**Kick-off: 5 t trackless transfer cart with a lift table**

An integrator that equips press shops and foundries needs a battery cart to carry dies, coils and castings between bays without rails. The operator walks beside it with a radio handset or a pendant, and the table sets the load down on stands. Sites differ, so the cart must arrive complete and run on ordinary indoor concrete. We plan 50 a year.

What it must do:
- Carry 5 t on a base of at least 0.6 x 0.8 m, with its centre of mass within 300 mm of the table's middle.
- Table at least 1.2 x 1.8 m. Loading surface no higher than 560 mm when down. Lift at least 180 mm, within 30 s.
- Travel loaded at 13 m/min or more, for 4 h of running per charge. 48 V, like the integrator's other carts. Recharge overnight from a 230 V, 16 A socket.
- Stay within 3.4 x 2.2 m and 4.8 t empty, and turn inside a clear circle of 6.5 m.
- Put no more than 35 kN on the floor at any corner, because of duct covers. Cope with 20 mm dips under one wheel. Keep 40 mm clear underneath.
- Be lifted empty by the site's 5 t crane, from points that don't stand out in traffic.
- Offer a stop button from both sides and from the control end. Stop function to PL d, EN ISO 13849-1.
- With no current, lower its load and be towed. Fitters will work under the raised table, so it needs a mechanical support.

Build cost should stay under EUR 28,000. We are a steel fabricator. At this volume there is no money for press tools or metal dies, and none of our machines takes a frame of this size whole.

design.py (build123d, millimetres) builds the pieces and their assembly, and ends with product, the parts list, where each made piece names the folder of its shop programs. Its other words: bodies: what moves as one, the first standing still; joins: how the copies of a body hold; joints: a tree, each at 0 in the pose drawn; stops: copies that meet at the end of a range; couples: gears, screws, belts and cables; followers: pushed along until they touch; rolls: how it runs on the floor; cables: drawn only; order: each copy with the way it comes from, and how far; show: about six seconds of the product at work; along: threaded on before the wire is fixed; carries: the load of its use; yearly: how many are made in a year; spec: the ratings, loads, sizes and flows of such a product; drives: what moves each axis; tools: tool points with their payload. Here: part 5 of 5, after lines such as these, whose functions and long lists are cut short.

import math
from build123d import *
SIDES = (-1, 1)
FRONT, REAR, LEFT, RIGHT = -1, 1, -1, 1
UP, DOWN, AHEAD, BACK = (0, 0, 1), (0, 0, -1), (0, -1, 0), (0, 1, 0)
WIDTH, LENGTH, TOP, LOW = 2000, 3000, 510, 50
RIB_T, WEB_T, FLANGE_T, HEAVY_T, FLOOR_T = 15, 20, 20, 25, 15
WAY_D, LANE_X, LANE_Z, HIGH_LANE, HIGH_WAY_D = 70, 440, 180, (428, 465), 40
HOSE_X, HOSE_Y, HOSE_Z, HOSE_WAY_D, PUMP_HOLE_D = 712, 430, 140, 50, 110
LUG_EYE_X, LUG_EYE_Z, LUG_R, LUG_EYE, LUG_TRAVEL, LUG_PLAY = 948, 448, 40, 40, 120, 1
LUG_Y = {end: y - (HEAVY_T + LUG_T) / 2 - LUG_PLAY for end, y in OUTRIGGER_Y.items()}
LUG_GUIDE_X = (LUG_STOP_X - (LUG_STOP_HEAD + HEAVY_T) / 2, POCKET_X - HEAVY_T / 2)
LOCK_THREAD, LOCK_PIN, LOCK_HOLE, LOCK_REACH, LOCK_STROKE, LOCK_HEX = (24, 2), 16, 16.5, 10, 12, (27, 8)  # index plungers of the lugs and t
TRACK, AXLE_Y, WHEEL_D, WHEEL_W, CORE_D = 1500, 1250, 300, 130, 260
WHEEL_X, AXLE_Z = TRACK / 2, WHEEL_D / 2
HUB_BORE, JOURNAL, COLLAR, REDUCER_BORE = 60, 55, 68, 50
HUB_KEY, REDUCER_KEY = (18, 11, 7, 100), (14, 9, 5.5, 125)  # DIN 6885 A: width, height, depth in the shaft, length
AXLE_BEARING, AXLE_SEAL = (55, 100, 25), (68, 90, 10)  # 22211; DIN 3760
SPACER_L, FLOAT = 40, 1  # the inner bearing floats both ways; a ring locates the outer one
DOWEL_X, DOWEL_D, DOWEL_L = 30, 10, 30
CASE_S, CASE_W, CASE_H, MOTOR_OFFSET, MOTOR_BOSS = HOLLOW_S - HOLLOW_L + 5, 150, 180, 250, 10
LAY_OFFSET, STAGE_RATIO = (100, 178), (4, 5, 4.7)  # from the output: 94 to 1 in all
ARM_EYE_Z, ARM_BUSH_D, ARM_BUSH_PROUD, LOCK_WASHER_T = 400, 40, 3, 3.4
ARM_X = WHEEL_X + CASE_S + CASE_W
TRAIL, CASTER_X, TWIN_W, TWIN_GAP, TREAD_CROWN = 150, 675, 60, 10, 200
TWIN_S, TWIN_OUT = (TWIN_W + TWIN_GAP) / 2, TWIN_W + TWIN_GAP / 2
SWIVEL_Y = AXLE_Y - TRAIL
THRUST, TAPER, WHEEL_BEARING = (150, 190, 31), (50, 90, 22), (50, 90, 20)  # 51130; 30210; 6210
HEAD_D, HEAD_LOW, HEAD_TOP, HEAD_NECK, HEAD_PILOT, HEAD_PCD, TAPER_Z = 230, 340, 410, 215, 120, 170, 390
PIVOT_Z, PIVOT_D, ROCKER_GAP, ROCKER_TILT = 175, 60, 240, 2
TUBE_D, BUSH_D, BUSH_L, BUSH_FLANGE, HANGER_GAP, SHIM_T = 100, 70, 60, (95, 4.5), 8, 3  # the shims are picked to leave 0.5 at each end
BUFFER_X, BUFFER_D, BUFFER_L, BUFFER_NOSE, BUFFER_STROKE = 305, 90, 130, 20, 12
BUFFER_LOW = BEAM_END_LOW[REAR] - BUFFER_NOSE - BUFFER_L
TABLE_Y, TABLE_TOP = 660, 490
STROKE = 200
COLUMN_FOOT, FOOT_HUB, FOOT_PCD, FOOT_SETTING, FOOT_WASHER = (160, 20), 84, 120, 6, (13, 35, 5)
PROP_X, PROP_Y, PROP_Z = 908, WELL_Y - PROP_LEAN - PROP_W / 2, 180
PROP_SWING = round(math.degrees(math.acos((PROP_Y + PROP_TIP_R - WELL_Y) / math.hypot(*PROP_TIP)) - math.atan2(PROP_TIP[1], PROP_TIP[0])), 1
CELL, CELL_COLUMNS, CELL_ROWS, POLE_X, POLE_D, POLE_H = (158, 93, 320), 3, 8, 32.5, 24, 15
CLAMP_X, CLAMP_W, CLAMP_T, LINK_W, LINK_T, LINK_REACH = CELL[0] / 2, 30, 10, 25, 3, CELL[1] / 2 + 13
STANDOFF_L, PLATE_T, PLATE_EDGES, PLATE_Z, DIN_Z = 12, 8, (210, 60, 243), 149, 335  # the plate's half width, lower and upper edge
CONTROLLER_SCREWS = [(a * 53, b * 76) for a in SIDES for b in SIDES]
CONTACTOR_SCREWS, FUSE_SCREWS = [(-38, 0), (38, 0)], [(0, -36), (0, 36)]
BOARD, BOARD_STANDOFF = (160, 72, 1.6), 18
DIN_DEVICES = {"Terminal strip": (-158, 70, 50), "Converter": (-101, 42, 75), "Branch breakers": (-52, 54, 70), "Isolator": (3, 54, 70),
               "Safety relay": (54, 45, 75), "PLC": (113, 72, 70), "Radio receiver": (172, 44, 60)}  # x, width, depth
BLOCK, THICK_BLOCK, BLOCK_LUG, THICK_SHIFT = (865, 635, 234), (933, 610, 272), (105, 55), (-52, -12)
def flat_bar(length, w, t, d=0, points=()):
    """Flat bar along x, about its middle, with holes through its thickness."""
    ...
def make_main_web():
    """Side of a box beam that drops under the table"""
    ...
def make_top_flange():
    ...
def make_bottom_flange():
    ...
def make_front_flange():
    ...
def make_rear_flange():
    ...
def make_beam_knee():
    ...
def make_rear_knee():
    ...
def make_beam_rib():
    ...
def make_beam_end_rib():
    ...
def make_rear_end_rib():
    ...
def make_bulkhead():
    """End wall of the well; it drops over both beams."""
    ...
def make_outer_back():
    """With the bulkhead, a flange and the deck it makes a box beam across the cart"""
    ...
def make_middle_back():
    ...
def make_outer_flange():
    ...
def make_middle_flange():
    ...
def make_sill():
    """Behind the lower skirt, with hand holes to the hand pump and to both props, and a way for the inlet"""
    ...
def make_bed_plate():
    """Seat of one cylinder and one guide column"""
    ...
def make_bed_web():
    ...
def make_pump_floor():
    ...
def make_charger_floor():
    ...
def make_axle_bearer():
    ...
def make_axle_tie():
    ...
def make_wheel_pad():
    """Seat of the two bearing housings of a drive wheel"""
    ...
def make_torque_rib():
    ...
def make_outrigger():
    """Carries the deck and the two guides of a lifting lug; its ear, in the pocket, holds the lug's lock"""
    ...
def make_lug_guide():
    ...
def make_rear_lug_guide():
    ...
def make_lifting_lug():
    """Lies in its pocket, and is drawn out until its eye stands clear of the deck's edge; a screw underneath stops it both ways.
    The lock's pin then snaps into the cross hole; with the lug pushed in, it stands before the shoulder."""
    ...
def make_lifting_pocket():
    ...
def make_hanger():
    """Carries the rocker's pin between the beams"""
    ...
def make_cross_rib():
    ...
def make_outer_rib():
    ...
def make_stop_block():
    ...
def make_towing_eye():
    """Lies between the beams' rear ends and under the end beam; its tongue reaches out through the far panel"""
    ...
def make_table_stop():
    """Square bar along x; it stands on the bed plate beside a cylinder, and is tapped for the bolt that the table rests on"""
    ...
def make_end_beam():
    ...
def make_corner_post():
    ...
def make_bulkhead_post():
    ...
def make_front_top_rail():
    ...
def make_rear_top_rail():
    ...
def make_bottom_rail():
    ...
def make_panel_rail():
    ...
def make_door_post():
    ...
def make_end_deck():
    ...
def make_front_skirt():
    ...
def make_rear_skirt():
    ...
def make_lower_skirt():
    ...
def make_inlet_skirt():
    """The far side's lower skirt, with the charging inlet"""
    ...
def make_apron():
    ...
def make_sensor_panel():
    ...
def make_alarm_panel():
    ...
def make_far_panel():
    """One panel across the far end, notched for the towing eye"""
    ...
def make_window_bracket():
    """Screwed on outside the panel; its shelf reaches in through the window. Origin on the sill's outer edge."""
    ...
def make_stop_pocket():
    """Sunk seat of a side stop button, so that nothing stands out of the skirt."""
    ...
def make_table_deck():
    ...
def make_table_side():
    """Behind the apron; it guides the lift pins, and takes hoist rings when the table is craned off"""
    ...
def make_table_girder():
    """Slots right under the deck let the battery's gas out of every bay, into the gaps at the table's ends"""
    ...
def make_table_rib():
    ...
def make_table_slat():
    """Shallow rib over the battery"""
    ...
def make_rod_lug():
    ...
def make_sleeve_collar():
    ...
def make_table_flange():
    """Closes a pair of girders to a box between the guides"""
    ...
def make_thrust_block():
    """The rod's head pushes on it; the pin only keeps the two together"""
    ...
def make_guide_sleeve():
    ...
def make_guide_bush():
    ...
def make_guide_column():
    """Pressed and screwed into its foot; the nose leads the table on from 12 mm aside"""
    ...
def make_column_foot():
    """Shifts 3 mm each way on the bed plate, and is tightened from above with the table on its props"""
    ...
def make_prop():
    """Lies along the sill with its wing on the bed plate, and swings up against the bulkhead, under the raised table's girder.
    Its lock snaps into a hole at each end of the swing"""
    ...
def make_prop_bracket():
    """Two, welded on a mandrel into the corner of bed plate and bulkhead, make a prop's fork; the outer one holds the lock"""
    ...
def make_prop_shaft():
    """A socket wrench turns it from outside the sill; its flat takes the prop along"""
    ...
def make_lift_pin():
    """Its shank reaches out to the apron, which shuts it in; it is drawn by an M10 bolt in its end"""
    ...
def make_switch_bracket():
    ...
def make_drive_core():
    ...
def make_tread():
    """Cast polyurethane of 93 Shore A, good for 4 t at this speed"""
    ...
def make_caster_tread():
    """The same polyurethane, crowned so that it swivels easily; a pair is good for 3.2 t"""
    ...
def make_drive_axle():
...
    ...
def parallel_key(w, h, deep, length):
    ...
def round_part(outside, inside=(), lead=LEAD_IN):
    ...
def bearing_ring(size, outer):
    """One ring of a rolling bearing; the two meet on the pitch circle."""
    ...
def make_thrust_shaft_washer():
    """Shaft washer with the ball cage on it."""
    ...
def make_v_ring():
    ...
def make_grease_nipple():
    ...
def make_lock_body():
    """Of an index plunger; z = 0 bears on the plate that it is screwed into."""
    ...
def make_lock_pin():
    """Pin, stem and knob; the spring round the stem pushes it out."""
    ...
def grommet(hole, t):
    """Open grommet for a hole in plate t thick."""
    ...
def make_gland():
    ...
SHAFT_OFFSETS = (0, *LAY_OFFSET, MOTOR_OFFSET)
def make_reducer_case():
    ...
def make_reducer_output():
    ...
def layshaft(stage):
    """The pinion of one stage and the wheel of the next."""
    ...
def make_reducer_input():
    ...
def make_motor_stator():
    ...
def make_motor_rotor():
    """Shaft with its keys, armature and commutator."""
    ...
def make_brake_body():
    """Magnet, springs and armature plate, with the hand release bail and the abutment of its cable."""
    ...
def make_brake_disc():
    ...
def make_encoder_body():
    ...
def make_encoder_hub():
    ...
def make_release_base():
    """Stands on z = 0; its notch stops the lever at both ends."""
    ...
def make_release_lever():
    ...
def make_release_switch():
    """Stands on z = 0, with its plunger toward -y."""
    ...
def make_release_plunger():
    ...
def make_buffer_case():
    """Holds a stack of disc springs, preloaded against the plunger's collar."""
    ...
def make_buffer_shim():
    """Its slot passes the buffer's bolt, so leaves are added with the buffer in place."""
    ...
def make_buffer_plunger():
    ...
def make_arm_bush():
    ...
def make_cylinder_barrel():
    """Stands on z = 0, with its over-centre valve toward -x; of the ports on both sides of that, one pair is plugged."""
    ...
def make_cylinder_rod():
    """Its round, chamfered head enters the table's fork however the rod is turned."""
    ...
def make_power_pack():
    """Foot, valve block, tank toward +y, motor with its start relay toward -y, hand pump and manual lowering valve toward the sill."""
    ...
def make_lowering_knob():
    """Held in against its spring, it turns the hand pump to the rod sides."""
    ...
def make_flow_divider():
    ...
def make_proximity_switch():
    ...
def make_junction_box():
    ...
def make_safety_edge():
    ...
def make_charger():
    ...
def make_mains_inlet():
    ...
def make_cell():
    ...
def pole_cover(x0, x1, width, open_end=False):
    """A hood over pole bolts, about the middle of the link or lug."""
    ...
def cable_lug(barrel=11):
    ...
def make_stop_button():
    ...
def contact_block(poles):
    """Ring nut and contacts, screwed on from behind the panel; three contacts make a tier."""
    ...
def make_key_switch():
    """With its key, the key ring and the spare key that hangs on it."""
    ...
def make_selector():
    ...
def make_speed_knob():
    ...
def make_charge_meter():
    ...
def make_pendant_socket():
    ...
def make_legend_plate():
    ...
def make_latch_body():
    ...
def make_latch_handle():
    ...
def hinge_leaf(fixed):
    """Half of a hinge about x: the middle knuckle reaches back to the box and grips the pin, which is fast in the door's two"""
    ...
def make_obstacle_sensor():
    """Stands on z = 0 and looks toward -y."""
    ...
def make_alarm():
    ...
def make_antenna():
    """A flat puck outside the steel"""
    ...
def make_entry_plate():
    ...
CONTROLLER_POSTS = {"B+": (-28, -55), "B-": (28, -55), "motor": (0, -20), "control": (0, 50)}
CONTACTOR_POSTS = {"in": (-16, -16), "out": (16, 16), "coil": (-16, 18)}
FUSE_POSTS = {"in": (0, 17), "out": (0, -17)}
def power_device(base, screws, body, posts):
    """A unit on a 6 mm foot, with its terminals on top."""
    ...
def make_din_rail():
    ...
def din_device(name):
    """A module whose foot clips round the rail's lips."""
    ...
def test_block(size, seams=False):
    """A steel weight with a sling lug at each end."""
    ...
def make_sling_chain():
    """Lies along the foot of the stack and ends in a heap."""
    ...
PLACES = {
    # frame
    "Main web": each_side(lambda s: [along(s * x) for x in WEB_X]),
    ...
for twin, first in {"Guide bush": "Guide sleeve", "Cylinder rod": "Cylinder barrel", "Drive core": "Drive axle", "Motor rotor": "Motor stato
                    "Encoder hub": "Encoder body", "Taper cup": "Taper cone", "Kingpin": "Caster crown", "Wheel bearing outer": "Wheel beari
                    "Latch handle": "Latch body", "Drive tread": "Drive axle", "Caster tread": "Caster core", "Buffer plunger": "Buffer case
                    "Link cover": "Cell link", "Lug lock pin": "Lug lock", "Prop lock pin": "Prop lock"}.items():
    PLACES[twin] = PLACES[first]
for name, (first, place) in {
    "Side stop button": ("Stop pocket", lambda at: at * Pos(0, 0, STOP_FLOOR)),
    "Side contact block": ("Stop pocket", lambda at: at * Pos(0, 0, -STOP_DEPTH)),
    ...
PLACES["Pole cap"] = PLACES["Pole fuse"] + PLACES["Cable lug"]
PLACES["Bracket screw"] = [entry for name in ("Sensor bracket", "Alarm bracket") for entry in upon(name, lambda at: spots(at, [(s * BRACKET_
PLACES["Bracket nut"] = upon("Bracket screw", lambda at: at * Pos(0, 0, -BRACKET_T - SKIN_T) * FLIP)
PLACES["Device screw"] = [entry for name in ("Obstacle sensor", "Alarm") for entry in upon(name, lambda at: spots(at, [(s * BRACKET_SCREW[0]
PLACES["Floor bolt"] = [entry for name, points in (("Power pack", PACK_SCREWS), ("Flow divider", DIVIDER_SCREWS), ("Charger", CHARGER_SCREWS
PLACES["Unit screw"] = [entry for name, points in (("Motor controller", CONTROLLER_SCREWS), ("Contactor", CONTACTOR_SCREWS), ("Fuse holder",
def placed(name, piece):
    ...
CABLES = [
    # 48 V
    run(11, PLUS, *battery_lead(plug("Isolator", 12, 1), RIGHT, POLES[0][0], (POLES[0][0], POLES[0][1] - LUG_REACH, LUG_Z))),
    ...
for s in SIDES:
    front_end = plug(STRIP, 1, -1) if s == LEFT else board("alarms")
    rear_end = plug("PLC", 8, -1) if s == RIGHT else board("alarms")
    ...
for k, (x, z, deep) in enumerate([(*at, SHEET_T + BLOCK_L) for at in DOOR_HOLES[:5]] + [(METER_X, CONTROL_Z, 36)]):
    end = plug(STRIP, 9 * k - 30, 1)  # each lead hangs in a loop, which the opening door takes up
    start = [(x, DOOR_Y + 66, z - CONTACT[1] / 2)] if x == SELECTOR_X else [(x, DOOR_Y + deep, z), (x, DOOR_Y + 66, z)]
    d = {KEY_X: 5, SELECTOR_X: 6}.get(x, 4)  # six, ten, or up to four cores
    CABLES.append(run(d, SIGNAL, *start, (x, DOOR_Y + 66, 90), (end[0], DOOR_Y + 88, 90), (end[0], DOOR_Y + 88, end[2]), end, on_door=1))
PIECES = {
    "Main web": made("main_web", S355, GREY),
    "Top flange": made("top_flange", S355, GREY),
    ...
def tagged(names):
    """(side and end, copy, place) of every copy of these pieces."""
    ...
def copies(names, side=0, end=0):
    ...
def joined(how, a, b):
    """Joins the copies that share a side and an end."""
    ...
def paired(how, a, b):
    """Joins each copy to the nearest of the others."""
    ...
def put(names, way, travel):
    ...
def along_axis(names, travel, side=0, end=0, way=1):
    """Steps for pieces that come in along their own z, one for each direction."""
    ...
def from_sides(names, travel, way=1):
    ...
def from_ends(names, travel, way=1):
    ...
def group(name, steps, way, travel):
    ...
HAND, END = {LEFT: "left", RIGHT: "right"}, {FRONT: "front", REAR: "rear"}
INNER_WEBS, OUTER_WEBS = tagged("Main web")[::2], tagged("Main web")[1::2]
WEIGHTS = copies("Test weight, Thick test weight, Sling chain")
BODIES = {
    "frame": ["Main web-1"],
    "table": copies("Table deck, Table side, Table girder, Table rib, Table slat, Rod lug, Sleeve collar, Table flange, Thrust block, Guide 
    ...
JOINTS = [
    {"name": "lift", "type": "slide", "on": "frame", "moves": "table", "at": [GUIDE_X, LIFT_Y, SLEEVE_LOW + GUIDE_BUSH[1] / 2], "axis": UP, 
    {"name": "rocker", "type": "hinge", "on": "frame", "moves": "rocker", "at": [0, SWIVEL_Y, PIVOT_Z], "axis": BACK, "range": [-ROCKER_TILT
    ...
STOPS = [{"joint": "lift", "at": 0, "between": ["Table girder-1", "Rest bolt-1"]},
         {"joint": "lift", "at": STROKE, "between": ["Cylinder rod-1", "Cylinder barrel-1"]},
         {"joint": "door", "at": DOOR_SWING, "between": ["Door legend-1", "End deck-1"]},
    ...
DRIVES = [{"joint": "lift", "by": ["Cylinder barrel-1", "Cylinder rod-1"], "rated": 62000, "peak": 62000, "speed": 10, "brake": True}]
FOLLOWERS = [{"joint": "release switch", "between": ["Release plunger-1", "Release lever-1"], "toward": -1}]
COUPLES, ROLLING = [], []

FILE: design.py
for s, hand in HAND.items():
    shafts = [f"{hand} wheel", f"{hand} slow shaft", f"{hand} fast shaft", f"{hand} rotor"]
    gears = copies("Reducer output, Reducer slow shaft, Reducer fast shaft, Reducer input", s)
    BODIES.update({
        shafts[0]: copies("Drive axle, Drive core, Drive tread, Axle spacer, Hub key, Reducer key, Axle locknut, Axle washer, Axle bolt, Axle bearing inner, Reducer output", s),
        shafts[1]: gears[1:2],
        shafts[2]: gears[2:3],
        shafts[3]: copies("Motor rotor, Reducer input, Brake disc, Encoder hub", s),
        f"{hand} fork": copies("Caster crown, Caster leg, Kingpin, Thrust shaft washer, Taper cone, Kingpin locknut, Caster axle, Wheel bearing inner, Inner spacer, Middle spacer, Outer spacer, "
                               "Caster washer, Lock washer, Caster bolt", s),
        f"{hand} buffer": copies("Buffer plunger", s)})
    JOINTS += [{"name": name, "type": "hinge", "on": "frame", "moves": name, "at": [s * (WHEEL_X if offset == 0 else ARM_X - CASE_W / 2), offset - AXLE_Y, AXLE_Z], "axis": [1, 0, 0]} for name, offset in zip(shafts, SHAFT_OFFSETS)]
    JOINTS.append({"name": f"{hand} swivel", "type": "hinge", "on": "rocker", "moves": f"{hand} fork", "at": [s * CASTER_X, SWIVEL_Y, HEAD_LOW + 30], "axis": UP})
    ROLLING.append([shafts[0], *copies("Drive tread", s)])
    for k, twin in enumerate((f"{hand} caster wheel", f"{hand} twin wheel")):
        BODIES[twin] = copies("Caster core, Caster tread", s)[k::2] + copies("Wheel bearing outer", s)[2 * k:2 * k + 2]
        JOINTS.append({"name": twin, "type": "hinge", "on": f"{hand} fork", "moves": twin, "at": [s * CASTER_X + SIDES[k] * TWIN_S, AXLE_Y, AXLE_Z], "axis": [1, 0, 0]})
        ROLLING.append([twin, copies("Caster tread", s)[k]])
    buffer = f"{hand} buffer"
    JOINTS.append({"name": buffer, "type": "slide", "on": "rocker", "moves": buffer, "at": [s * BUFFER_X, SWIVEL_Y, BUFFER_LOW + BUFFER_L - 10], "axis": UP, "range": [-BUFFER_STROKE, 0],
                   "holds_by": copies("Buffer case, Buffer plunger", s)})
    FOLLOWERS.append({"joint": buffer, "between": copies("Buffer plunger, Rear flange", s), "toward": 1})
    STOPS += [{"joint": buffer, "at": at, "between": copies("Buffer plunger, Buffer case", s)} for at in (-BUFFER_STROKE, 0)]
    for e, end in END.items():
        lug, prop = f"{hand} {end} lug", f"{hand} {end} prop"
        BODIES.update({lug: copies("Lifting lug, Lug screw", s, e), prop: copies("Prop, Prop shaft, Prop washer, Prop bolt", s, e)})
        for lock, unit in ((f"{lug} lock", "Lug lock"), (f"{prop} lock", "Prop lock")):
            at, pair = Plane(dict(PLACES[unit])[s, e]), copies(f"{unit} pin, {unit}", s, e)
            BODIES[lock] = pair[:1]
            JOINTS.append({"name": lock, "type": "slide", "on": "frame", "moves": lock, "at": list(at.origin), "axis": [round(v) for v in at.z_dir], "range": [0, LOCK_STROKE], "holds_by": pair})
            STOPS += [{"joint": lock, "at": out, "between": pair} for out in (0, LOCK_STROKE)]
        JOINTS += [{"name": lug, "type": "slide", "on": "frame", "moves": lug, "at": [s * LUG_GUIDE_X[1], e * LUG_Y[e], LUG_EYE_Z], "axis": [s, 0, 0], "range": [0, LUG_TRAVEL],
                    "after": {f"{lug} lock": LOCK_STROKE}, "holds_by": copies("Lug lock pin, Lifting lug", s, e)},
                   {"name": prop, "type": "hinge", "on": "frame", "moves": prop, "at": [s * PROP_X, e * PROP_Y, PROP_Z], "axis": [-e, 0, 0], "range": [0, PROP_SWING],
                    "after": {"lift": STROKE, f"{prop} lock": LOCK_STROKE}, "holds_by": copies("Prop lock pin, Prop", s, e)}]
        STOPS += [{"joint": lug, "at": at, "between": [*copies("Lug screw", s, e), guide]} for at, guide in zip((0, LUG_TRAVEL), copies("Lug guide, Rear lug guide", s, e))]
        STOPS += [{"joint": prop, "at": at, "between": copies(f"Prop, {rest}", s, e)} for at, rest in ((0, "Bed plate"), (PROP_SWING, "Bulkhead"))]
    COUPLES += [{"follows": shafts[k + 1], "drive": shafts[k], "ratio": -ratio, "between": [gears[k + 1], gears[k]], "unit": True} for k, ratio in enumerate(STAGE_RATIO)]
    # 11.1 N m x 94 x 0.85 at 1500 rpm; the peak is the gearbox's limit
    DRIVES.append({"joint": shafts[0], "by": copies("Motor stator, Motor rotor", s), "rated": 890, "peak": 1500, "speed": 96, "brake": True})

# Welds are MAG fillets (6 mm legs all round the outriggers and lug guides, crack tested), the box's TIG seams. Screws without a lock nut or lock washer get medium threadlocker.
JOINS = [
    *joined("weld", "Main web", "Top flange, Bottom flange, Front flange, Rear flange, Beam knee, Rear knee"),
    *joined("weld", INNER_WEBS, "Beam rib, Beam end rib, Rear end rib, Axle tie, Hanger, Cross rib, Towing eye"),
    *joined("weld", OUTER_WEBS, "Bulkhead, Bed plate, Bed web, Pump floor, Charger floor, Axle bearer, Outrigger, Outer rib, End beam, End deck"),
    *joined("weld", OUTER_WEBS, "Outer back"),
    *joined("weld", INNER_WEBS, "Middle back"),
    *joined("weld", "Outer flange", "Bulkhead, Outer back"),
    *joined("weld", "Middle flange", "Bulkhead, Middle back"),
    *joined("weld", "Bed plate", "Bulkhead, Bed web, Sill"),
    *joined("weld", "Sill", "Bulkhead, Bed web, Pump floor, Charger floor"),
    *joined("weld", "Axle bearer", "Wheel pad"),
    *joined("weld", "Torque rib", tagged("Axle bearer")[1::2] + tagged("Outrigger")),
    *joined("weld", "Outrigger", "Lug guide, Rear lug guide, Lifting pocket"),
    *joined("weld", "Outer back", "Lug guide, Rear lug guide"),
    *joined("weld", "Table stop", "Bed plate"),
    *joined("weld", "Prop bracket", "Bed plate, Bulkhead"),
    *joined("weld", "Rocker stop", "Rear flange"),
    *joined("weld", "Lifting pocket", "Front top rail, Rear top rail"),
    *joined("weld", "Corner post", "End beam, Front top rail, Rear top rail, Bottom rail, Panel rail"),
    *joined("weld", "Bulkhead post", "Bulkhead, Bottom rail"),
    *joined("weld", "Door post", "Panel rail"),
    *joined("weld", "End beam", tagged("Panel rail")[1::2]),
    *joined("weld", "End beam", "Towing eye"),
    *joined("weld", "End deck", "Bulkhead, Outer back, Middle back, Axle bearer, Axle tie, Hanger, Cross rib, Outer rib, Outrigger, Lug guide, Rear lug guide, Lifting pocket, End beam"),
    *joined("weld", "Table deck", "Table side, Table girder, Table rib, Table slat, Rod lug, Thrust block, Guide sleeve"),
    *joined("weld", "Table girder", "Table side, Rod lug, Sleeve collar, Table flange"),
    *joined("weld", tagged("Table girder")[::2], "Table rib, Table slat"),
    *joined("weld", "Sleeve collar", "Guide sleeve"),
    *joined("weld", "Rocker cheek", "Caster pad, Rocker web, Rocker tube, Buffer seat"),
    *joined("weld", "Buffer seat", "Rocker web"),
    *joined("weld", "Caster crown", "Caster leg"),
    *joined("weld", "Box shell", "Box bottom, Box top, Box front, Box ear"),
    *joined("press", "Guide bush", "Guide sleeve"),
    *joined("press", "Guide column", "Column foot"),
    *joined("press", "Rocker bush", "Rocker tube"),
    *joined("press", "Kingpin", "Caster crown, Taper cone"),
    *joined("press", "Swivel head", "V ring, Dust cap, Taper cup"),
    *paired("press", "Wheel bearing outer", "Caster core"),
    *joined("press", "Axle bearing inner, Drive core", "Drive axle"),
    *joined("press", "Arm bush", "Torque arm"),
    # lip seals and m6 dowels are drawn at their nominal size, without the oversize that holds them
    *joined("press", "Cover seal", "Seal cover"),
    *paired("press", "Housing seal, Housing dowel", "Bearing housing"),
    *joined("press", "Back standoff", "Box shell"),
    *joined("press", "Board standoff", "Mounting plate"),
    *joined("clamp", "Encoder hub", "Motor rotor"),
    # a grommet is squeezed in and stays by its bead
    *[join for k, wall in enumerate(("Bed web", "Bulkhead", "Outer back")) for join in joined("press", tagged("Grommet")[k::3], wall)],
    *[join for k, wall in enumerate(("Bulkhead", "Middle back")) for join in joined("press", tagged("Middle grommet")[k:k + 1], wall)],
    *joined("press", "Hose grommet", "Bed web"),
    *[join for k, webs in enumerate((INNER_WEBS, OUTER_WEBS)) for join in joined("press", tagged("Beam grommet")[k::2], webs)],
    *joined("press", "Lug grommet", "Outrigger"),
    *joined("overmould", "Drive tread", "Drive core"),
    *paired("overmould", "Caster tread", "Caster core"),
    *joined("clamp", ", ".join(DIN_DEVICES), "DIN rail"),
    *paired("clamp", "Link cover", "Cell link"),
    *paired("clamp", "Pole cap", "Cell"),
    *joined("glue", "Door", "Door gasket, Door legend"),
    *joined("glue", "Safety edge", "Sill"),
    *joined("glue", "Side packer, End packer", "Battery tray"),
    *joined("glue", "Socket legend", "Sensor panel"),
    *joined("glue", "Towing legend", "Far panel"),
    *joined("rests", "Table deck", tagged("Test weight")[:1] + tagged("Sling chain")),
    *joined("rests", "Thick test weight", "Test weight"),
]


def beam_steps(s):
    out = (s, 0, 0)
    inner, outer = copies("Main web", s)
    parts = ("Beam rib, Beam end rib, Rear end rib", "Bottom flange", "Beam knee, Rear knee", "Top flange, Front flange, Rear flange")
    return [put([inner], out, 20), *[put(copies(names, s), out, 100) for names in parts], put([outer], out, 50)]

def drive_steps(s):
    out, inward = (s, 0, 0), (-s, 0, 0)
    one = lambda names, k=None: copies(names, s) if k is None else [copies(name, s)[k] for name in names.split(", ")]

    def housing(k, way):
        steps = [put(one("Bearing housing", k), way, 10), put(one("Housing seal", k), way, 70), *[put(one("Locating ring"), way, 60)] * k, put(one("Axle bearing inner, Axle bearing outer", k), way, 60),
                 put(one("Housing dowel")[2 * k:2 * k + 2], UP, 30), put(one("Housing nipple", k), Plane(PLACES["Housing nipple"][k + s + 1][1]).z_dir, 20)]
        return group(f"{HAND[s]} housing {k + 1}", steps, way, 300)

    return [put(one("Drive axle"), UP, 10), put(one("Hub key"), UP, 20),
            *group(f"{HAND[s]} drive wheel", [put(one("Drive core"), out, 10), {"put": one("Drive tread"), "in_place": "poured"}], out, 230),
            put(one("Axle spacer", 0), out, 100), *housing(1, out), put(one("Axle locknut"), out, 40), put(one("Blind cover"), out, 40), put(one("Cover bolt")[4:], out, 40),
            *housing(0, inward), put(one("Axle spacer", 1), inward, 220),
            *group(f"{HAND[s]} seal cover", [put(one("Seal cover"), out, 10), put(one("Cover seal"), out, 40)], inward, 220), put(one("Cover bolt")[:4], inward, 40),
            put(one("Reducer key"), UP, 20),
            *group(f"{HAND[s]} geared motor", [
                put(one("Reducer case, Reducer output, Reducer slow shaft, Reducer fast shaft, Reducer input"), inward, 10),
                put(one("Motor stator, Motor rotor"), inward, 80), put(one("Motor screw"), inward, 40),
                put(one("Brake body, Brake disc"), inward, 100), put(one("Brake screw"), inward, 80),
                put(one("Encoder body, Encoder hub"), inward, 50), put(one("Encoder screw"), inward, 20),
                put(one("Torque arm"), out, 30), put(one("Arm bolt"), out, 50), put(one("Arm bush"), out, 30)], inward, 200),
            put(one("Axle washer"), inward, 20), put(one("Axle bolt"), inward, 50)]


def caster_steps(s):
    right, left = (1, 0, 0), (-1, 0, 0)
    one = lambda names, k=None: copies(names, s) if k is None else [copies(name, s)[k] for name in names.split(", ")]

    def wheel(k):
        bearings = "Wheel bearing inner, Wheel bearing outer"
        steps = [put(one("Caster core", k), right, 10), {"put": one("Caster tread", k), "in_place": "poured"}, put(one(bearings, 2 * k), left, 40),
                 put(one("Inner spacer", k), right, 60), put(one(bearings, 2 * k + 1), right, 40)]
        return group(f"{HAND[s]} caster wheel set {k + 1}", steps, DOWN, 230)

    return [put(one("Caster crown"), UP, 10), put(one("Caster leg"), DOWN, 30), put(one("Kingpin"), DOWN, 350),
            put(one("Thrust shaft washer, Thrust housing washer"), UP, 110),
            # The tapered bearing is separable: its cup is pressed into the bare head, which stands on the anvil; its cone follows on the kingpin.
            *group(f"{HAND[s]} swivel head", [put(one("Swivel head"), UP, 10), put(one("Taper cup"), UP, 60), put(one("V ring"), DOWN, 30), put(one("Swivel nipple"), (s, 0, 0), 20)], UP, 110),
            put(one("Taper cone"), UP, 60), put(one("Kingpin locknut"), UP, 40), put(one("Dust cap"), UP, 30),
            {"put": one("Outer spacer"), "path": [[25, 0, 0], [0, 0, -120]]}, *wheel(0), *wheel(1), put(one("Middle spacer"), DOWN, 200),
            put(one("Caster axle"), right, 220), put(one("Caster washer"), left, 30), put(one("Lock washer"), left, 30), put(one("Caster bolt"), left, 60)]


def column_steps(s, e):
    one = lambda names: copies(names, s, e)
    steps = [put(one("Column foot"), UP, 10), put(one("Guide column"), UP, 60), put(one("Column washer"), DOWN, 30), put(one("Column bolt"), DOWN, 60)]
    return group(f"{HAND[s]} {END[e]} column", steps, UP, 460)


def skirt_steps(s, e):
    out, one = (s, 0, 0), lambda names: copies(names, s, e)
    stop = [put(one("Stop pocket"), out, 10), put(one("Side stop button"), out, 60), put(one("Side contact block"), (-s, 0, 0), 30)]
    corner = f"{HAND[s]} {END[e]}"
    steps = [put(one("Front skirt, Rear skirt"), out, 10), *group(f"{corner} stop", stop, out, 100), put(one("Pocket screw"), out, 20), put(one("Pocket nut"), (-s, 0, 0), 15)]
    return group(f"{corner} skirt", steps, out, 100)


def panel_steps(name, s, e):
    out, one = (0, e, 0), lambda names: copies(names, s, e)
    steps = [put(copies(name), out, 10), put(one("Sensor bracket, Alarm bracket"), out, 80), put(one("Bracket screw"), out, 20), put(one("Bracket nut"), (0, -e, 0), 15),
             put(one("Obstacle sensor, Alarm"), (0, -e, 0), 70), put(one("Device screw"), DOWN, 20)]
    if name == "Sensor panel":
        steps += [put("Pendant socket", out, 40), put("Socket nut", BACK, 40), put("Socket legend", out, 10)]
    if name == "Far panel":
        steps += [put("Antenna", out, 30), put("Antenna nut", AHEAD, 20), put("Towing legend", out, 10)]
    return group(name.lower(), steps, out, 120)


ROCKER_STEPS = [
    put(["Rocker cheek-1"], AHEAD, 10), put("Caster pad, Rocker web, Rocker tube", BACK, 320), put("Buffer seat", BACK, 320), put(["Rocker cheek-2"], BACK, 60), *along_axis("Rocker bush, Rocker nipple", 80),
    *[step for s in SIDES for step in group(f"{HAND[s]} caster", caster_steps(s), DOWN, 400)], put("Head washer", UP, 40), put("Head bolt", UP, 70)]
TABLE_STEPS = [
    put("Table deck", UP, 10), put("Guide sleeve, Thrust block, Table rib, Table slat", DOWN, 30), put("Rod lug", DOWN, 120), put("Sleeve collar", DOWN, 280),
    put("Table girder", DOWN, 260), put("Table flange", DOWN, 150), put("Table side", DOWN, 260), put("Guide bush", DOWN, 70), *along_axis("Sleeve nipple", 20)]
DOOR_STEPS = [
    put("Door", AHEAD, 10), *[put(copies("Box hinge, Door hinge", s), UP, 20) for s in SIDES], put("Leaf screw", UP, 20), put("Leaf nut", DOWN, 15),
    put("Door gasket", BACK, 30), put("Key switch, Charge meter, Door stop button, Selector, Speed knob, Door legend", AHEAD, 50), put("Latch body, Latch handle", AHEAD, 50),
    put("Key contact block, Door contact block, Selector contact block, Potentiometer, Meter nut, Latch nut", BACK, 50), put("Latch cam", BACK, 20), put("Cam screw", BACK, 20)]
BOX_STEPS = [
    put("Box shell", UP, 10), put("Box bottom", DOWN, 20), put("Box top", UP, 20), put("Box front", AHEAD, 20), *from_sides("Box ear", 20), put("Back standoff", BACK, 20),
    put("Entry plate", BACK, 20), put("Entry screw", BACK, 30),
    *[{"put": [nut], "path": [[0, -15, 0], [-math.copysign(30, at.position.X), 0, 0], [0, -270, 0]]} for tag, nut, at in tagged("Entry nut")],
    {"group": "power panel", "steps": [put("Mounting plate", AHEAD, 10), put("Board standoff", BACK, 20), put("Motor controller, Contactor, Fuse holder", AHEAD, 20), put("Unit screw", AHEAD, 80),
                           put("Relay board", AHEAD, 70), put("Board screw", AHEAD, 70)]},
    {"put": ["@power panel"], "path": [[0, -20, 0], [0, 0, 15], [0, -280, 0]]},  # over the box's lip
    *group("rail", [put("DIN rail", AHEAD, 10), *[put(name, (1, 0, 0), 430) for name in DIN_DEVICES]], AHEAD, 300), put("Plate screw, Rail screw", AHEAD, 300),
    *from_sides("Gland", 30), *[{"put": copies("Gland nut", s), "path": [[-30 * s, 0, 0], [0, -130, 0]]} for s in SIDES],
    *[{"put": copies(names), "path": [[0, 0, 20], [0, -140, 0]]} for names in ("Release switch, Release plunger", "Release base, Release lever")], put("Release screw, Release switch screw", DOWN, 20),
    {"group": "door leaf", "steps": DOOR_STEPS}, {"put": ["@door leaf"], "path": [[0, 0, 16], [0, -80, 0]]}, put("Hinge screw", UP, 20)]

ORDER = [
    *group("left beam", beam_steps(LEFT), UP, 10), put("Axle tie, Hanger, Cross rib", (1, 0, 0), 30), *group("right beam", beam_steps(RIGHT), (1, 0, 0), 30),
    put("Rocker stop", DOWN, 30), put("Bulkhead", UP, 470),
    put("Bulkhead post", UP, 470), put("Outer flange, Middle flange", DOWN, 40), put("Outer back, Middle back", UP, 470),
    *from_sides("Bed plate, Bed web", 620), put("Table stop, Prop bracket", UP, 420), *from_sides("Pump floor, Charger floor", 620), *from_sides("Sill", 30),
    *from_sides("Axle bearer, Outrigger, Outer rib", 620), put("Wheel pad", DOWN, 300), put("Torque rib, Lug guide, Rear lug guide", UP, 170), *from_ends("End beam", 30), put("Towing eye", DOWN, 30),
    put("End deck", UP, 30), put("Corner post", DOWN, 470), *from_sides("Lifting pocket", 150), *from_sides("Front top rail, Rear top rail, Bottom rail", 60),
    *from_ends("Panel rail, Door post", 60), *along_axis("Grommet, Middle grommet, Hose grommet, Beam grommet, Lug grommet", 40), put("Safety edge", UP, 20),
    *from_sides("Lifting lug", 420), put("Lug screw", DOWN, 40),
    *[{"put": copies("Lug lock, Lug lock pin", s, e), "path": [[0, 38 * e, 0], [120 * s, 0, 0]]} for s in SIDES for e in SIDES],
    put("Prop", UP, 420), *along_axis("Prop shaft", 130), *along_axis("Prop washer", 20), *along_axis("Prop bolt", 40), *[put(copies("Prop lock, Prop lock pin", s, e), (s, 0, 0), 90) for s in SIDES for e in SIDES],
    *[step for s in SIDES for e in SIDES for step in group(f"{HAND[s]} {END[e]} rest", [put(copies("Rest bolt", s, e), UP, 10), put(copies("Rest nut", s, e), DOWN, 60)], UP, 80)],
    *[step for s in SIDES for step in group(f"{HAND[s]} drive", drive_steps(s), DOWN, 450)], put("Housing washer", DOWN, 280), put("Housing bolt", DOWN, 300), *along_axis("Eye bolt", 60),
    *group("rocker set", ROCKER_STEPS, DOWN, 450), put("Rocker shim", DOWN, 150), put("Rocker pin", BACK, 520), put("Keeper plate", UP, 20), put("Keeper bolt", BACK, 40),
    *[{"put": copies(names, s), "path": [[115 * s, 0, 0], [0, 0, -420]]} for s in SIDES for names in ("Buffer shim", "Buffer case, Buffer plunger")], put("Buffer bolt", DOWN, 180),
    *[step for s in SIDES for e in SIDES for step in column_steps(s, e)], put("Foot washer", UP, 400), put("Foot bolt", UP, 440),
    *[put(copies("Cylinder barrel, Cylinder rod", s, e), UP, 440) for s in SIDES for e in SIDES], put("Cylinder bolt", UP, 440),
    put("Switch bracket", UP, 440), put("Switch bracket bolt", UP, 440), *from_sides("Proximity switch", 45), *along_axis("Switch nut", 40),
    put("Power pack, Lowering knob", UP, 460), put("Flow divider, Charger, Junction box", UP, 460), put("Earth lug", UP, 460), put("Floor bolt, Earth bolt, Junction screw", UP, 460),
    put("Battery tray", UP, 470), put("Tray bolt", UP, 310), *from_sides("Side packer", 20, -1), *from_ends("End packer", 20, -1), *[put([cell], UP, 460) for cell in copies("Cell")],
    put("Clamp bar", UP, 140), put("Clamp washer", UP, 130), put("Clamp bolt", UP, 150), put("Cell link, Cable lug, Pole fuse", UP, 130), put("Pole bolt", UP, 140),
    put("Link cover, Pole cap", UP, 130),
    *group("control box", BOX_STEPS, DOWN, 420), put("Box bolt", DOWN, 300),
    *group("lift table", TABLE_STEPS, UP, 420), *along_axis("Lift pin", 270), *from_sides("Apron", 30), *along_axis("Apron screw", 20),
    *[step for s in SIDES for e in SIDES for step in skirt_steps(s, e)], *from_sides("Lower skirt", 30),
    *group("charging skirt", [*from_sides("Inlet skirt", 10), *along_axis("Mains inlet", 70), *along_axis("Inlet screw, Inlet nut", 20)], (1, 0, 0), 70),
    *panel_steps("Sensor panel", LEFT, FRONT), *panel_steps("Alarm panel", RIGHT, FRONT), *panel_steps("Far panel", 0, REAR), *along_axis("Skirt screw", 20),
    *[put([weight], UP, 60) for weight in (WEIGHTS[0], WEIGHTS[2], WEIGHTS[1], WEIGHTS[3])],
]

if __name__ == "__main__":
    assembly = Compound(children=[
        *placed("Main web", make_main_web()),  # Main web
        *placed("Top flange", make_top_flange()),  # Top flange
        *placed("Bottom flange", make_bottom_flange()),  # Bottom flange
        *placed("Front flange", make_front_flange()),  # Front flange
        *placed("Rear flange", make_rear_flange()),  # Rear flange
        *placed("Beam knee", make_beam_knee()),  # Beam knee
        *placed("Rear knee", make_rear_knee()),  # Rear knee
        *placed("Beam rib", make_beam_rib()),  # Beam rib
        *placed("Beam end rib", make_beam_end_rib()),  # Beam end rib
        *placed("Rear end rib", make_rear_end_rib()),  # Rear end rib
        *placed("Bulkhead", make_bulkhead()),  # Bulkhead
        *placed("Sill", make_sill()),  # Sill
        *placed("Outer back", make_outer_back()),  # Outer back
        *placed("Middle back", make_middle_back()),  # Middle back
        *placed("Outer flange", make_outer_flange()),  # Outer flange
        *placed("Middle flange", make_middle_flange()),  # Middle flange
        *placed("Bed plate", make_bed_plate()),  # Bed plate
        *placed("Bed web", make_bed_web()),  # Bed web
        *placed("Pump floor", make_pump_floor()),  # Pump floor
        *placed("Charger floor", make_charger_floor()),  # Charger floor
        *placed("Axle bearer", make_axle_bearer()),  # Axle bearer
        *placed("Axle tie", make_axle_tie()),  # Axle tie
        *placed("Wheel pad", make_wheel_pad()),  # Wheel pad
        *placed("Torque rib", make_torque_rib()),  # Torque rib
        *placed("Outrigger", make_outrigger()),  # Outrigger
        *placed("Lug guide", make_lug_guide()),  # Lug guide
        *placed("Rear lug guide", make_rear_lug_guide()),  # Rear lug guide
        *placed("Lifting lug", make_lifting_lug()),  # Lifting lug
        *placed("Lifting pocket", make_lifting_pocket()),  # Lifting pocket
        *placed("Hanger", make_hanger()),  # Hanger
        *placed("Cross rib", make_cross_rib()),  # Cross rib
        *placed("Outer rib", make_outer_rib()),  # Outer rib
        *placed("Table stop", make_table_stop()),  # Table stop
        *placed("Rocker stop", make_stop_block()),  # Rocker stop
        *placed("End beam", make_end_beam()),  # End beam
        *placed("Towing eye", make_towing_eye()),  # Towing eye
        *placed("Corner post", make_corner_post()),  # Corner post
        *placed("Bulkhead post", make_bulkhead_post()),  # Bulkhead post
        *placed("Front top rail", make_front_top_rail()),  # Front top rail
        *placed("Rear top rail", make_rear_top_rail()),  # Rear top rail
        *placed("Bottom rail", make_bottom_rail()),  # Bottom rail
        *placed("Panel rail", make_panel_rail()),  # Panel rail
        *placed("Door post", make_door_post()),  # Door post
        *placed("End deck", make_end_deck()),  # End deck
        *placed("Front skirt", make_front_skirt()),  # Front skirt
        *placed("Rear skirt", make_rear_skirt()),  # Rear skirt
        *placed("Lower skirt", make_lower_skirt()),  # Lower skirt
        *placed("Inlet skirt", make_inlet_skirt()),  # Inlet skirt
        *placed("Apron", make_apron()),  # Apron
        *placed("Sensor panel", make_sensor_panel()),  # Sensor panel
        *placed("Alarm panel", make_alarm_panel()),  # Alarm panel
        *placed("Far panel", make_far_panel()),  # Far panel
        *placed("Stop pocket", make_stop_pocket()),  # Stop pocket
        *placed("Sensor bracket", make_window_bracket()),  # Sensor bracket
        *placed("Alarm bracket", make_window_bracket()),  # Alarm bracket
        *placed("Table deck", make_table_deck()),  # Table deck
        *placed("Table side", make_table_side()),  # Table side
        *placed("Table girder", make_table_girder()),  # Table girder
        *placed("Table rib", make_table_rib()),  # Table rib
        *placed("Table slat", make_table_slat()),  # Table slat
        *placed("Rod lug", make_rod_lug()),  # Rod lug
        *placed("Sleeve collar", make_sleeve_collar()),  # Sleeve collar
        *placed("Table flange", make_table_flange()),  # Table flange
        *placed("Thrust block", make_thrust_block()),  # Thrust block
        *placed("Guide sleeve", make_guide_sleeve()),  # Guide sleeve
        *placed("Guide bush", make_guide_bush()),  # Guide bush
        *placed("Guide column", make_guide_column()),  # Guide column
        *placed("Column foot", make_column_foot()),  # Column foot
        *placed("Column washer", make_end_washer()),  # Column washer
        *placed("Lift pin", make_lift_pin()),  # Lift pin
        *placed("Prop", make_prop()),  # Prop
        *placed("Prop bracket", make_prop_bracket()),  # Prop bracket
        *placed("Prop shaft", make_prop_shaft()),  # Prop shaft
        *placed("Switch bracket", make_switch_bracket()),  # Switch bracket
        *placed("Drive axle", make_drive_axle()),  # Drive axle
        *placed("Drive core", make_drive_core()),  # Drive core
        *placed("Drive tread", make_tread()),  # Drive tread
        *placed("Axle spacer", make_axle_spacer()),  # Axle spacer
        *placed("Axle washer", make_end_washer()),  # Axle washer
        *placed("Bearing housing", make_bearing_housing()),  # Bearing housing
        *placed("Seal cover", make_seal_cover()),  # Seal cover
        *placed("Blind cover", make_blind_cover()),  # Blind cover
        *placed("Torque arm", make_torque_arm()),  # Torque arm
        *placed("Rocker cheek", make_rocker_cheek()),  # Rocker cheek
        *placed("Caster pad", make_caster_pad()),  # Caster pad
        *placed("Rocker web", make_rocker_web()),  # Rocker web
        *placed("Buffer seat", make_buffer_seat()),  # Buffer seat
        *placed("Rocker tube", make_rocker_tube()),  # Rocker tube
        *placed("Rocker bush", make_rocker_bush()),  # Rocker bush
        *placed("Rocker pin", make_rocker_pin()),  # Rocker pin
        *placed("Keeper plate", make_keeper_plate()),  # Keeper plate
        *placed("Swivel head", make_swivel_head()),  # Swivel head
        *placed("Caster crown", make_caster_crown()),  # Caster crown
        *placed("Caster leg", make_caster_leg()),  # Caster leg
        *placed("Kingpin", make_kingpin()),  # Kingpin
        *placed("Caster core", make_caster_core()),  # Caster core
        *placed("Caster tread", make_caster_tread()),  # Caster tread
        *placed("Caster axle", make_caster_axle()),  # Caster axle
        *placed("Inner spacer", make_inner_spacer()),  # Inner spacer
        *placed("Middle spacer", make_middle_spacer()),  # Middle spacer
        *placed("Outer spacer", make_outer_spacer()),  # Outer spacer
        *placed("Caster washer", make_end_washer()),  # Caster washer
        *placed("Battery tray", make_battery_tray()),  # Battery tray
        *placed("Side packer", make_side_packer()),  # Side packer
        *placed("End packer", make_end_packer()),  # End packer
        *placed("Clamp bar", make_clamp_bar()),  # Clamp bar
        *placed("Cell link", make_cell_link()),  # Cell link
        *placed("Box shell", make_box_shell()),  # Box shell
        *placed("Box bottom", make_box_bottom()),  # Box bottom
        *placed("Box top", make_box_top()),  # Box top
        *placed("Box front", make_box_front()),  # Box front
        *placed("Box ear", make_box_ear()),  # Box ear
        *placed("Door", make_door()),  # Door
        *placed("Latch cam", make_latch_cam()),  # Latch cam
        *placed("Mounting plate", make_mounting_plate()),  # Mounting plate
        *placed("Relay board", make_relay_board()),  # Relay board
        *placed("Skirt screw", button_screw(6, 10)),  # Skirt screw
        *placed("Apron screw", button_screw(6, 12)),  # Apron screw
        *placed("Pocket screw", button_screw(4, 12)),  # Pocket screw
        *placed("Inlet screw", button_screw(4, 12)),  # Inlet screw
        *placed("Bracket screw", button_screw(4, 12)),  # Bracket screw
        *placed("Leaf screw", button_screw(4, 12)),  # Leaf screw
        *placed("Device screw", button_screw(4, 8)),  # Device screw
        *placed("Entry screw", button_screw(4, 20)),  # Entry screw
        *placed("Hinge screw", button_screw(4, 16)),  # Hinge screw
        *placed("Junction screw", button_screw(4, 16)),  # Junction screw
        *placed("Release switch screw", button_screw(4, 12)),  # Release switch screw
        *placed("Pocket nut", make_nylon_nut()),  # Pocket nut
        *placed("Inlet nut", make_nylon_nut()),  # Inlet nut
        *placed("Bracket nut", make_nylon_nut()),  # Bracket nut
        *placed("Entry nut", make_nylon_nut()),  # Entry nut
        *placed("Leaf nut", make_nylon_nut()),  # Leaf nut
        *placed("Board screw", button_screw(3, 6)),  # Board screw
        *placed("Rail screw", button_screw(6, 10)),  # Rail screw
        *placed("Cam screw", button_screw(6, 10)),  # Cam screw
        *placed("Release screw", button_screw(6, 12)),  # Release screw
        *placed("Plate screw", button_screw(6, 16)),  # Plate screw
        *placed("Unit screw", button_screw(6, 16)),  # Unit screw
        *placed("Column bolt", hex_bolt(16, 40)),  # Column bolt
        *placed("Axle bolt", hex_bolt(16, 40)),  # Axle bolt
        *placed("Caster bolt", hex_bolt(16, 40)),  # Caster bolt
        *placed("Eye bolt", hex_bolt(16, 40)),  # Eye bolt
        *placed("Buffer bolt", hex_bolt(16, 50)),  # Buffer bolt
        *placed("Rest bolt", hex_bolt(20, 60)),  # Rest bolt
        *placed("Rest nut", hex_nut(20, 30, 18)),  # Rest nut
        *placed("Housing bolt", hex_bolt(16, 50)),  # Housing bolt
        *placed("Head bolt", hex_bolt(16, 50)),  # Head bolt
        *placed("Cylinder bolt", hex_bolt(12, 40)),  # Cylinder bolt
        *placed("Foot bolt", hex_bolt(12, 45)),  # Foot bolt
        *placed("Prop bolt", hex_bolt(10, 20)),  # Prop bolt
        *placed("Arm bolt", hex_bolt(12, 35)),  # Arm bolt
        *placed("Tray bolt", hex_bolt(12, 25)),  # Tray bolt
        *placed("Keeper bolt", hex_bolt(10, 25)),  # Keeper bolt
        *placed("Box bolt", hex_bolt(10, 25)),  # Box bolt
        *placed("Cover bolt", hex_bolt(8, 25)),  # Cover bolt
        *placed("Switch bracket bolt", hex_bolt(8, 25)),  # Switch bracket bolt
        *placed("Clamp bolt", hex_bolt(6, 20)),  # Clamp bolt
        *placed("Pole bolt", hex_bolt(8, 16)),  # Pole bolt
        *placed("Floor bolt", hex_bolt(8, 16)),  # Floor bolt
        *placed("Earth bolt", hex_bolt(8, 16)),  # Earth bolt
        *placed("Lug screw", cap_screw(10, 16)),  # Lug screw
        *placed("Motor screw", cap_screw(10, 30)),  # Motor screw
        *placed("Brake screw", cap_screw(6, 65)),  # Brake screw
        *placed("Encoder screw", cap_screw(4, 10)),  # Encoder screw
        *placed("Housing washer", ring(17, 30, 3, 0)),  # Housing washer
        *placed("Head washer", ring(17, 30, 3, 0)),  # Head washer
        *placed("Clamp washer", ring(6.4, 12, 1.6, 0)),  # Clamp washer
        *placed("Housing dowel", round_part([(DOWEL_D, 0, DOWEL_L)])),  # Housing dowel
        *placed("Switch nut", hex_nut(12, 18, 6)),  # Switch nut
        *placed("Back standoff", ring(6, STANDOFF_HOLE[6], STANDOFF_L, 0)),  # Back standoff
        *placed("Board standoff", ring(3, STANDOFF_HOLE[3], BOARD_STANDOFF, 0)),  # Board standoff
        *placed("Lock washer", ring(17, 25.4, LOCK_WASHER_T, 0)),  # Lock washer
        *placed("Locating ring", ring(80, AXLE_BEARING[1] - 0.2, FLOAT, 0)),  # Locating ring
        *placed("Rocker shim", ring(PIVOT_D, 75, SHIM_T, 0)),  # Rocker shim
        *placed("Foot washer", ring(*FOOT_WASHER, 0)),  # Foot washer
        *placed("Prop washer", ring(10.5, 30, 2.5, 0)),  # Prop washer
        *placed("Buffer shim", make_buffer_shim()),  # Buffer shim
        *placed("Lug lock", make_lock_body()),  # Lug lock
        *placed("Lug lock pin", make_lock_pin()),  # Lug lock pin
        *placed("Prop lock", make_lock_body()),  # Prop lock
        *placed("Prop lock pin", make_lock_pin()),  # Prop lock pin
        *placed("Door gasket", make_door_gasket()),  # Door gasket
        *placed("Link cover", pole_cover(-LINK_REACH, LINK_REACH, LINK_W)),  # Link cover
        *placed("Pole cap", pole_cover(-POLE_D / 2, 16, POLE_D, open_end=True)),  # Pole cap
        *placed("Buffer case", make_buffer_case()),  # Buffer case
        *placed("Buffer plunger", make_buffer_plunger()),  # Buffer plunger
        *placed("Release base", make_release_base()),  # Release base
        *placed("Release lever", make_release_lever()),  # Release lever
        *placed("Release switch", make_release_switch()),  # Release switch
        *placed("Release plunger", make_release_plunger()),  # Release plunger
        *placed("Safety edge", make_safety_edge()),  # Safety edge
        *placed("Pole fuse", cable_lug(20)),  # Pole fuse
        *placed("Hose grommet", grommet(WAY_D, RIB_T)),  # Hose grommet
        *placed("Beam grommet", grommet(HOSE_WAY_D, WEB_T)),  # Beam grommet
        *placed("Lug grommet", grommet(HIGH_WAY_D, HEAVY_T)),  # Lug grommet
        *placed("Gland", make_gland()),  # Gland
        *placed("Gland nut", hex_nut(16, 22, 5)),  # Gland nut
        *placed("Antenna nut", hex_nut(16, 22, 5)),  # Antenna nut
        *placed("Grommet", grommet(WAY_D, RIB_T)),  # Grommet
        *placed("Middle grommet", grommet(WAY_D, RIB_T)),  # Middle grommet
        *placed("Earth lug", cable_lug()),  # Earth lug
        *placed("Hub key", parallel_key(*HUB_KEY)),  # Hub key
        *placed("Reducer key", parallel_key(*REDUCER_KEY)),  # Reducer key
        *placed("Axle locknut", locknut(JOURNAL, 75)),  # Axle locknut
        *placed("Kingpin locknut", locknut(TAPER[0], 70)),  # Kingpin locknut
        *placed("Axle bearing inner", bearing_ring(AXLE_BEARING, False)),  # Axle bearing inner
        *placed("Axle bearing outer", bearing_ring(AXLE_BEARING, True)),  # Axle bearing outer
        *placed("Wheel bearing inner", bearing_ring(WHEEL_BEARING, False)),  # Wheel bearing inner
        *placed("Wheel bearing outer", bearing_ring(WHEEL_BEARING, True)),  # Wheel bearing outer
        *placed("Taper cone", bearing_ring(TAPER, False)),  # Taper cone
        *placed("Taper cup", bearing_ring(TAPER, True)),  # Taper cup
        *placed("Thrust shaft washer", make_thrust_shaft_washer()),  # Thrust shaft washer
        *placed("Thrust housing washer", ring(THRUST[0] + 2, THRUST[1], 10)),  # Thrust housing washer
        *placed("Housing seal", ring(*AXLE_SEAL)),  # Housing seal
        *placed("Cover seal", ring(*AXLE_SEAL)),  # Cover seal
        *placed("V ring", make_v_ring()),  # V ring
        *placed("Dust cap", round_part([(TAPER[1] + 1.4, 0, 10)], [(TAPER[1] - 8, 0, 7), (0, 7, 10)])),  # Dust cap
        *placed("Housing nipple", make_grease_nipple()),  # Housing nipple
        *placed("Rocker nipple", make_grease_nipple()),  # Rocker nipple
        *placed("Sleeve nipple", make_grease_nipple()),  # Sleeve nipple
        *placed("Swivel nipple", make_grease_nipple()),  # Swivel nipple
        *placed("Reducer case", make_reducer_case()),  # Reducer case
        *placed("Reducer output", make_reducer_output()),  # Reducer output
        *placed("Reducer slow shaft", layshaft(0)),  # Reducer slow shaft
        *placed("Reducer fast shaft", layshaft(1)),  # Reducer fast shaft
        *placed("Reducer input", make_reducer_input()),  # Reducer input
        *placed("Motor stator", make_motor_stator()),  # Motor stator
        *placed("Motor rotor", make_motor_rotor()),  # Motor rotor
        *placed("Brake body", make_brake_body()),  # Brake body
        *placed("Brake disc", make_brake_disc()),  # Brake disc
        *placed("Encoder body", make_encoder_body()),  # Encoder body
        *placed("Encoder hub", make_encoder_hub()),  # Encoder hub
        *placed("Arm bush", make_arm_bush()),  # Arm bush
        *placed("Cylinder barrel", make_cylinder_barrel()),  # Cylinder barrel
        *placed("Cylinder rod", make_cylinder_rod()),  # Cylinder rod
        *placed("Power pack", make_power_pack()),  # Power pack
        *placed("Lowering knob", make_lowering_knob()),  # Lowering knob
        *placed("Flow divider", make_flow_divider()),  # Flow divider
        *placed("Junction box", make_junction_box()),  # Junction box
        *placed("Proximity switch", make_proximity_switch()),  # Proximity switch
        *placed("Charger", make_charger()),  # Charger
        *placed("Mains inlet", make_mains_inlet()),  # Mains inlet
        *placed("Cell", make_cell()),  # Cell
        *placed("Cable lug", cable_lug()),  # Cable lug
        *placed("Side stop button", make_stop_button()),  # Side stop button
        *placed("Door stop button", make_stop_button()),  # Door stop button
        *placed("Side contact block", contact_block(2)),  # Side contact block
        *placed("Door contact block", contact_block(2)),  # Door contact block
        *placed("Key contact block", contact_block(3)),  # Key contact block
        *placed("Selector contact block", contact_block(5)),  # Selector contact block
        *placed("Potentiometer", contact_block(3)),  # Potentiometer
        *placed("Key switch", make_key_switch()),  # Key switch
        *placed("Selector", make_selector()),  # Selector
        *placed("Speed knob", make_speed_knob()),  # Speed knob
        *placed("Charge meter", make_charge_meter()),  # Charge meter
        *placed("Meter nut", ring(40, 50, 7)),  # Meter nut
        *placed("Pendant socket", make_pendant_socket()),  # Pendant socket
        *placed("Socket nut", hex_nut(22, 27, 4)),  # Socket nut
        *placed("Latch nut", hex_nut(22, 27, 4)),  # Latch nut
        *placed("Socket legend", make_legend_plate()),  # Socket legend
        *placed("Door legend", make_legend_plate()),  # Door legend
        *placed("Towing legend", flat_bar(120, 40, 1)),  # Towing legend
        *placed("Latch body", make_latch_body()),  # Latch body
        *placed("Latch handle", make_latch_handle()),  # Latch handle
        *placed("Box hinge", hinge_leaf(True)),  # Box hinge
        *placed("Door hinge", hinge_leaf(False)),  # Door hinge
        *placed("Obstacle sensor", make_obstacle_sensor()),  # Obstacle sensor
        *placed("Alarm", make_alarm()),  # Alarm
        *placed("Antenna", make_antenna()),  # Antenna
        *placed("Entry plate", make_entry_plate()),  # Entry plate

        *placed("Motor controller", power_device((120, 166), CONTROLLER_SCREWS, (92, 150), CONTROLLER_POSTS)),  # Motor controller
        *placed("Contactor", power_device((90, 40), CONTACTOR_SCREWS, (60, 64), CONTACTOR_POSTS)),  # Contactor
        *placed("Fuse holder", power_device((36, 84), FUSE_SCREWS, (34, 58), FUSE_POSTS)),  # Fuse holder
        *placed("DIN rail", make_din_rail()),  # DIN rail
        *placed("Terminal strip", din_device("Terminal strip")),  # Terminal strip
        *placed("Converter", din_device("Converter")),  # Converter
        *placed("Branch breakers", din_device("Branch breakers")),  # Branch breakers
        *placed("Safety relay", din_device("Safety relay")),  # Safety relay
        *placed("Isolator", din_device("Isolator")),  # Isolator
        *placed("PLC", din_device("PLC")),  # PLC
        *placed("Radio receiver", din_device("Radio receiver")),  # Radio receiver
        *placed("Test weight", test_block(BLOCK, seams=True)),  # Test weight
        *placed("Thick test weight", test_block(THICK_BLOCK)),  # Thick test weight
        *placed("Sling chain", make_sling_chain()),  # Sling chain
    ])

product = {
    "name": "5 t trackless transfer cart with lift table",
    "yearly": 50,
    "pieces": PIECES,
    "bodies": BODIES,
    "joins": JOINS,
    "joints": JOINTS,
    "stops": STOPS,
    "couples": COUPLES,
    "followers": FOLLOWERS,
    "drives": DRIVES,
    "rolls": {"along": AHEAD, "wheels": ROLLING},
    "tools": [{"on": "Table deck-1", "at": [0, 0, TABLE_TOP], "payload_kg": 5000}],  # with its centre of mass within 300 of the table's middle
    "carries": [{"on": ["Table deck-1"], "newtons": 49050}],
    # 48 V, 24 cells, 85 A running and 150 A peak, in 25 mm2: battery > 150 A pole fuse > two-pole isolator > 125 A fuse > contactor > both motor controllers and the pump's start relay (16 mm2)
    #   each motor: its own controller, 2 x 10 mm2, 43 A rated and 75 A peak; pump 35 A lifting and 55 A levelling, only at standstill
    #   branch breakers, next to the isolator: 50 A for the charger (35 A, plus and minus each 16 mm2), 10 A for the converter, 2 A for the charge meter
    # 24 V 10 A from the converter: PLC, receiver, safety relay, relay board, terminal strip
    #   stop chain, two channels, into the safety relay: four side stops, door stop, key switch, the towing lever's switch (open while the brakes are released),
    #     the charger's interlock (open while mains is plugged in), and the pendant's stop or the receiver's stop relay
    #   key: one contact in each channel, the third to the reset input. Selector: two NC bridge the receiver's stop at "pendant", two NO the pendant's at "radio", the third NO tells the PLC
    #   the safety relay drops out and stays out until the key is turned to reset and the contactor's mirror contact is shut; it tells the PLC, which clears every command
    #   relay board, 5.1 A with all on, fused 6.3; the PLC switches the coils. From the safety relay's first output: K1 contactor coil, K2 both brakes, K3 pump relay.
    #     From its second, in series with the first and opened by either safety edge: K4, the valve that reverses the pump to lower. Unswitched: K5 both alarms
    #     When an edge drops K4 the running pump lifts the table off what it met; the PLC stops it after a second
    #   PLC inputs: safety relay, both encoders, both obstacle sensors, a down and an up switch at each corner of the table (by the junction boxes), pendant, selector, speed knobs and radio;
    #     its sixth output, by the left junction box, feeds the levelling valve, 0.8 A; CAN to both controllers
    #   it travels at full speed with the table down, at a fifth of it with the table raised, and not at all while the corners' switches disagree; raising and lowering are hold-to-run
    # 230 V 10 A from the inlet to the charger only, earthed to the frame
    # oil, 8 l/min: power pack > reversing valve > flow divider > an over-centre valve on each cylinder > piston; the rod sides return through the divider's gallery
    #   the pistons bear 6 bar empty, 46 with the rated load, and 72 in the worst corner when that stands 300 aside; the over-centre valves hold 100, 1.4 times that
    #   raising: 46 bar and 10 for the divider; the relief's 62 bar is 111 % of that
    #   lowering: the rod sides stand at the down relief's 35 bar. The vented valves open at (100 - 6) / (4.5 + 0.49) = 19 bar at most, and the brake valve in the divider's return
    #     after them, at 25; it passes 7.5 l/min, 10 mm/s. The pistons then have 23 bar empty, to turn the divider, and 89 at most, under its reliefs
    #   levelling: when the first corner reports an end of the stroke, the levelling valve gives the pump 120 bar until all four do, and a second more; after 5 s the PLC reports a fault.
    #     At the top the last corner needs (3 x 100 + 72) / 4 + 10 = 103 bar; at the bottom it turns the divider with (6 + 0.49 x 120) / 4 = 16 bar against 10
    #   without current: the hand pump, in the sill's hand hole behind the left lower skirt, raises the table; with the red knob above it held in, 50 strokes lower it through the same valves and divider
    "cables": CABLES,
    "order": ORDER,
    "show": [{"move": {"roll": 500}, "seconds": 1.5}, {"move": {"lift": STROKE}, "seconds": 1.5},
             {"move": {"roll": 0, "left swivel": 180, "right swivel": -180}, "seconds": 2.5}, {"move": {"lift": 0}, "seconds": 1}],
    "spec": {"size": [3100, WIDTH, None], "grams": 4300000, "volts": 48, "watts": 3500, "run_hours": 4},
}
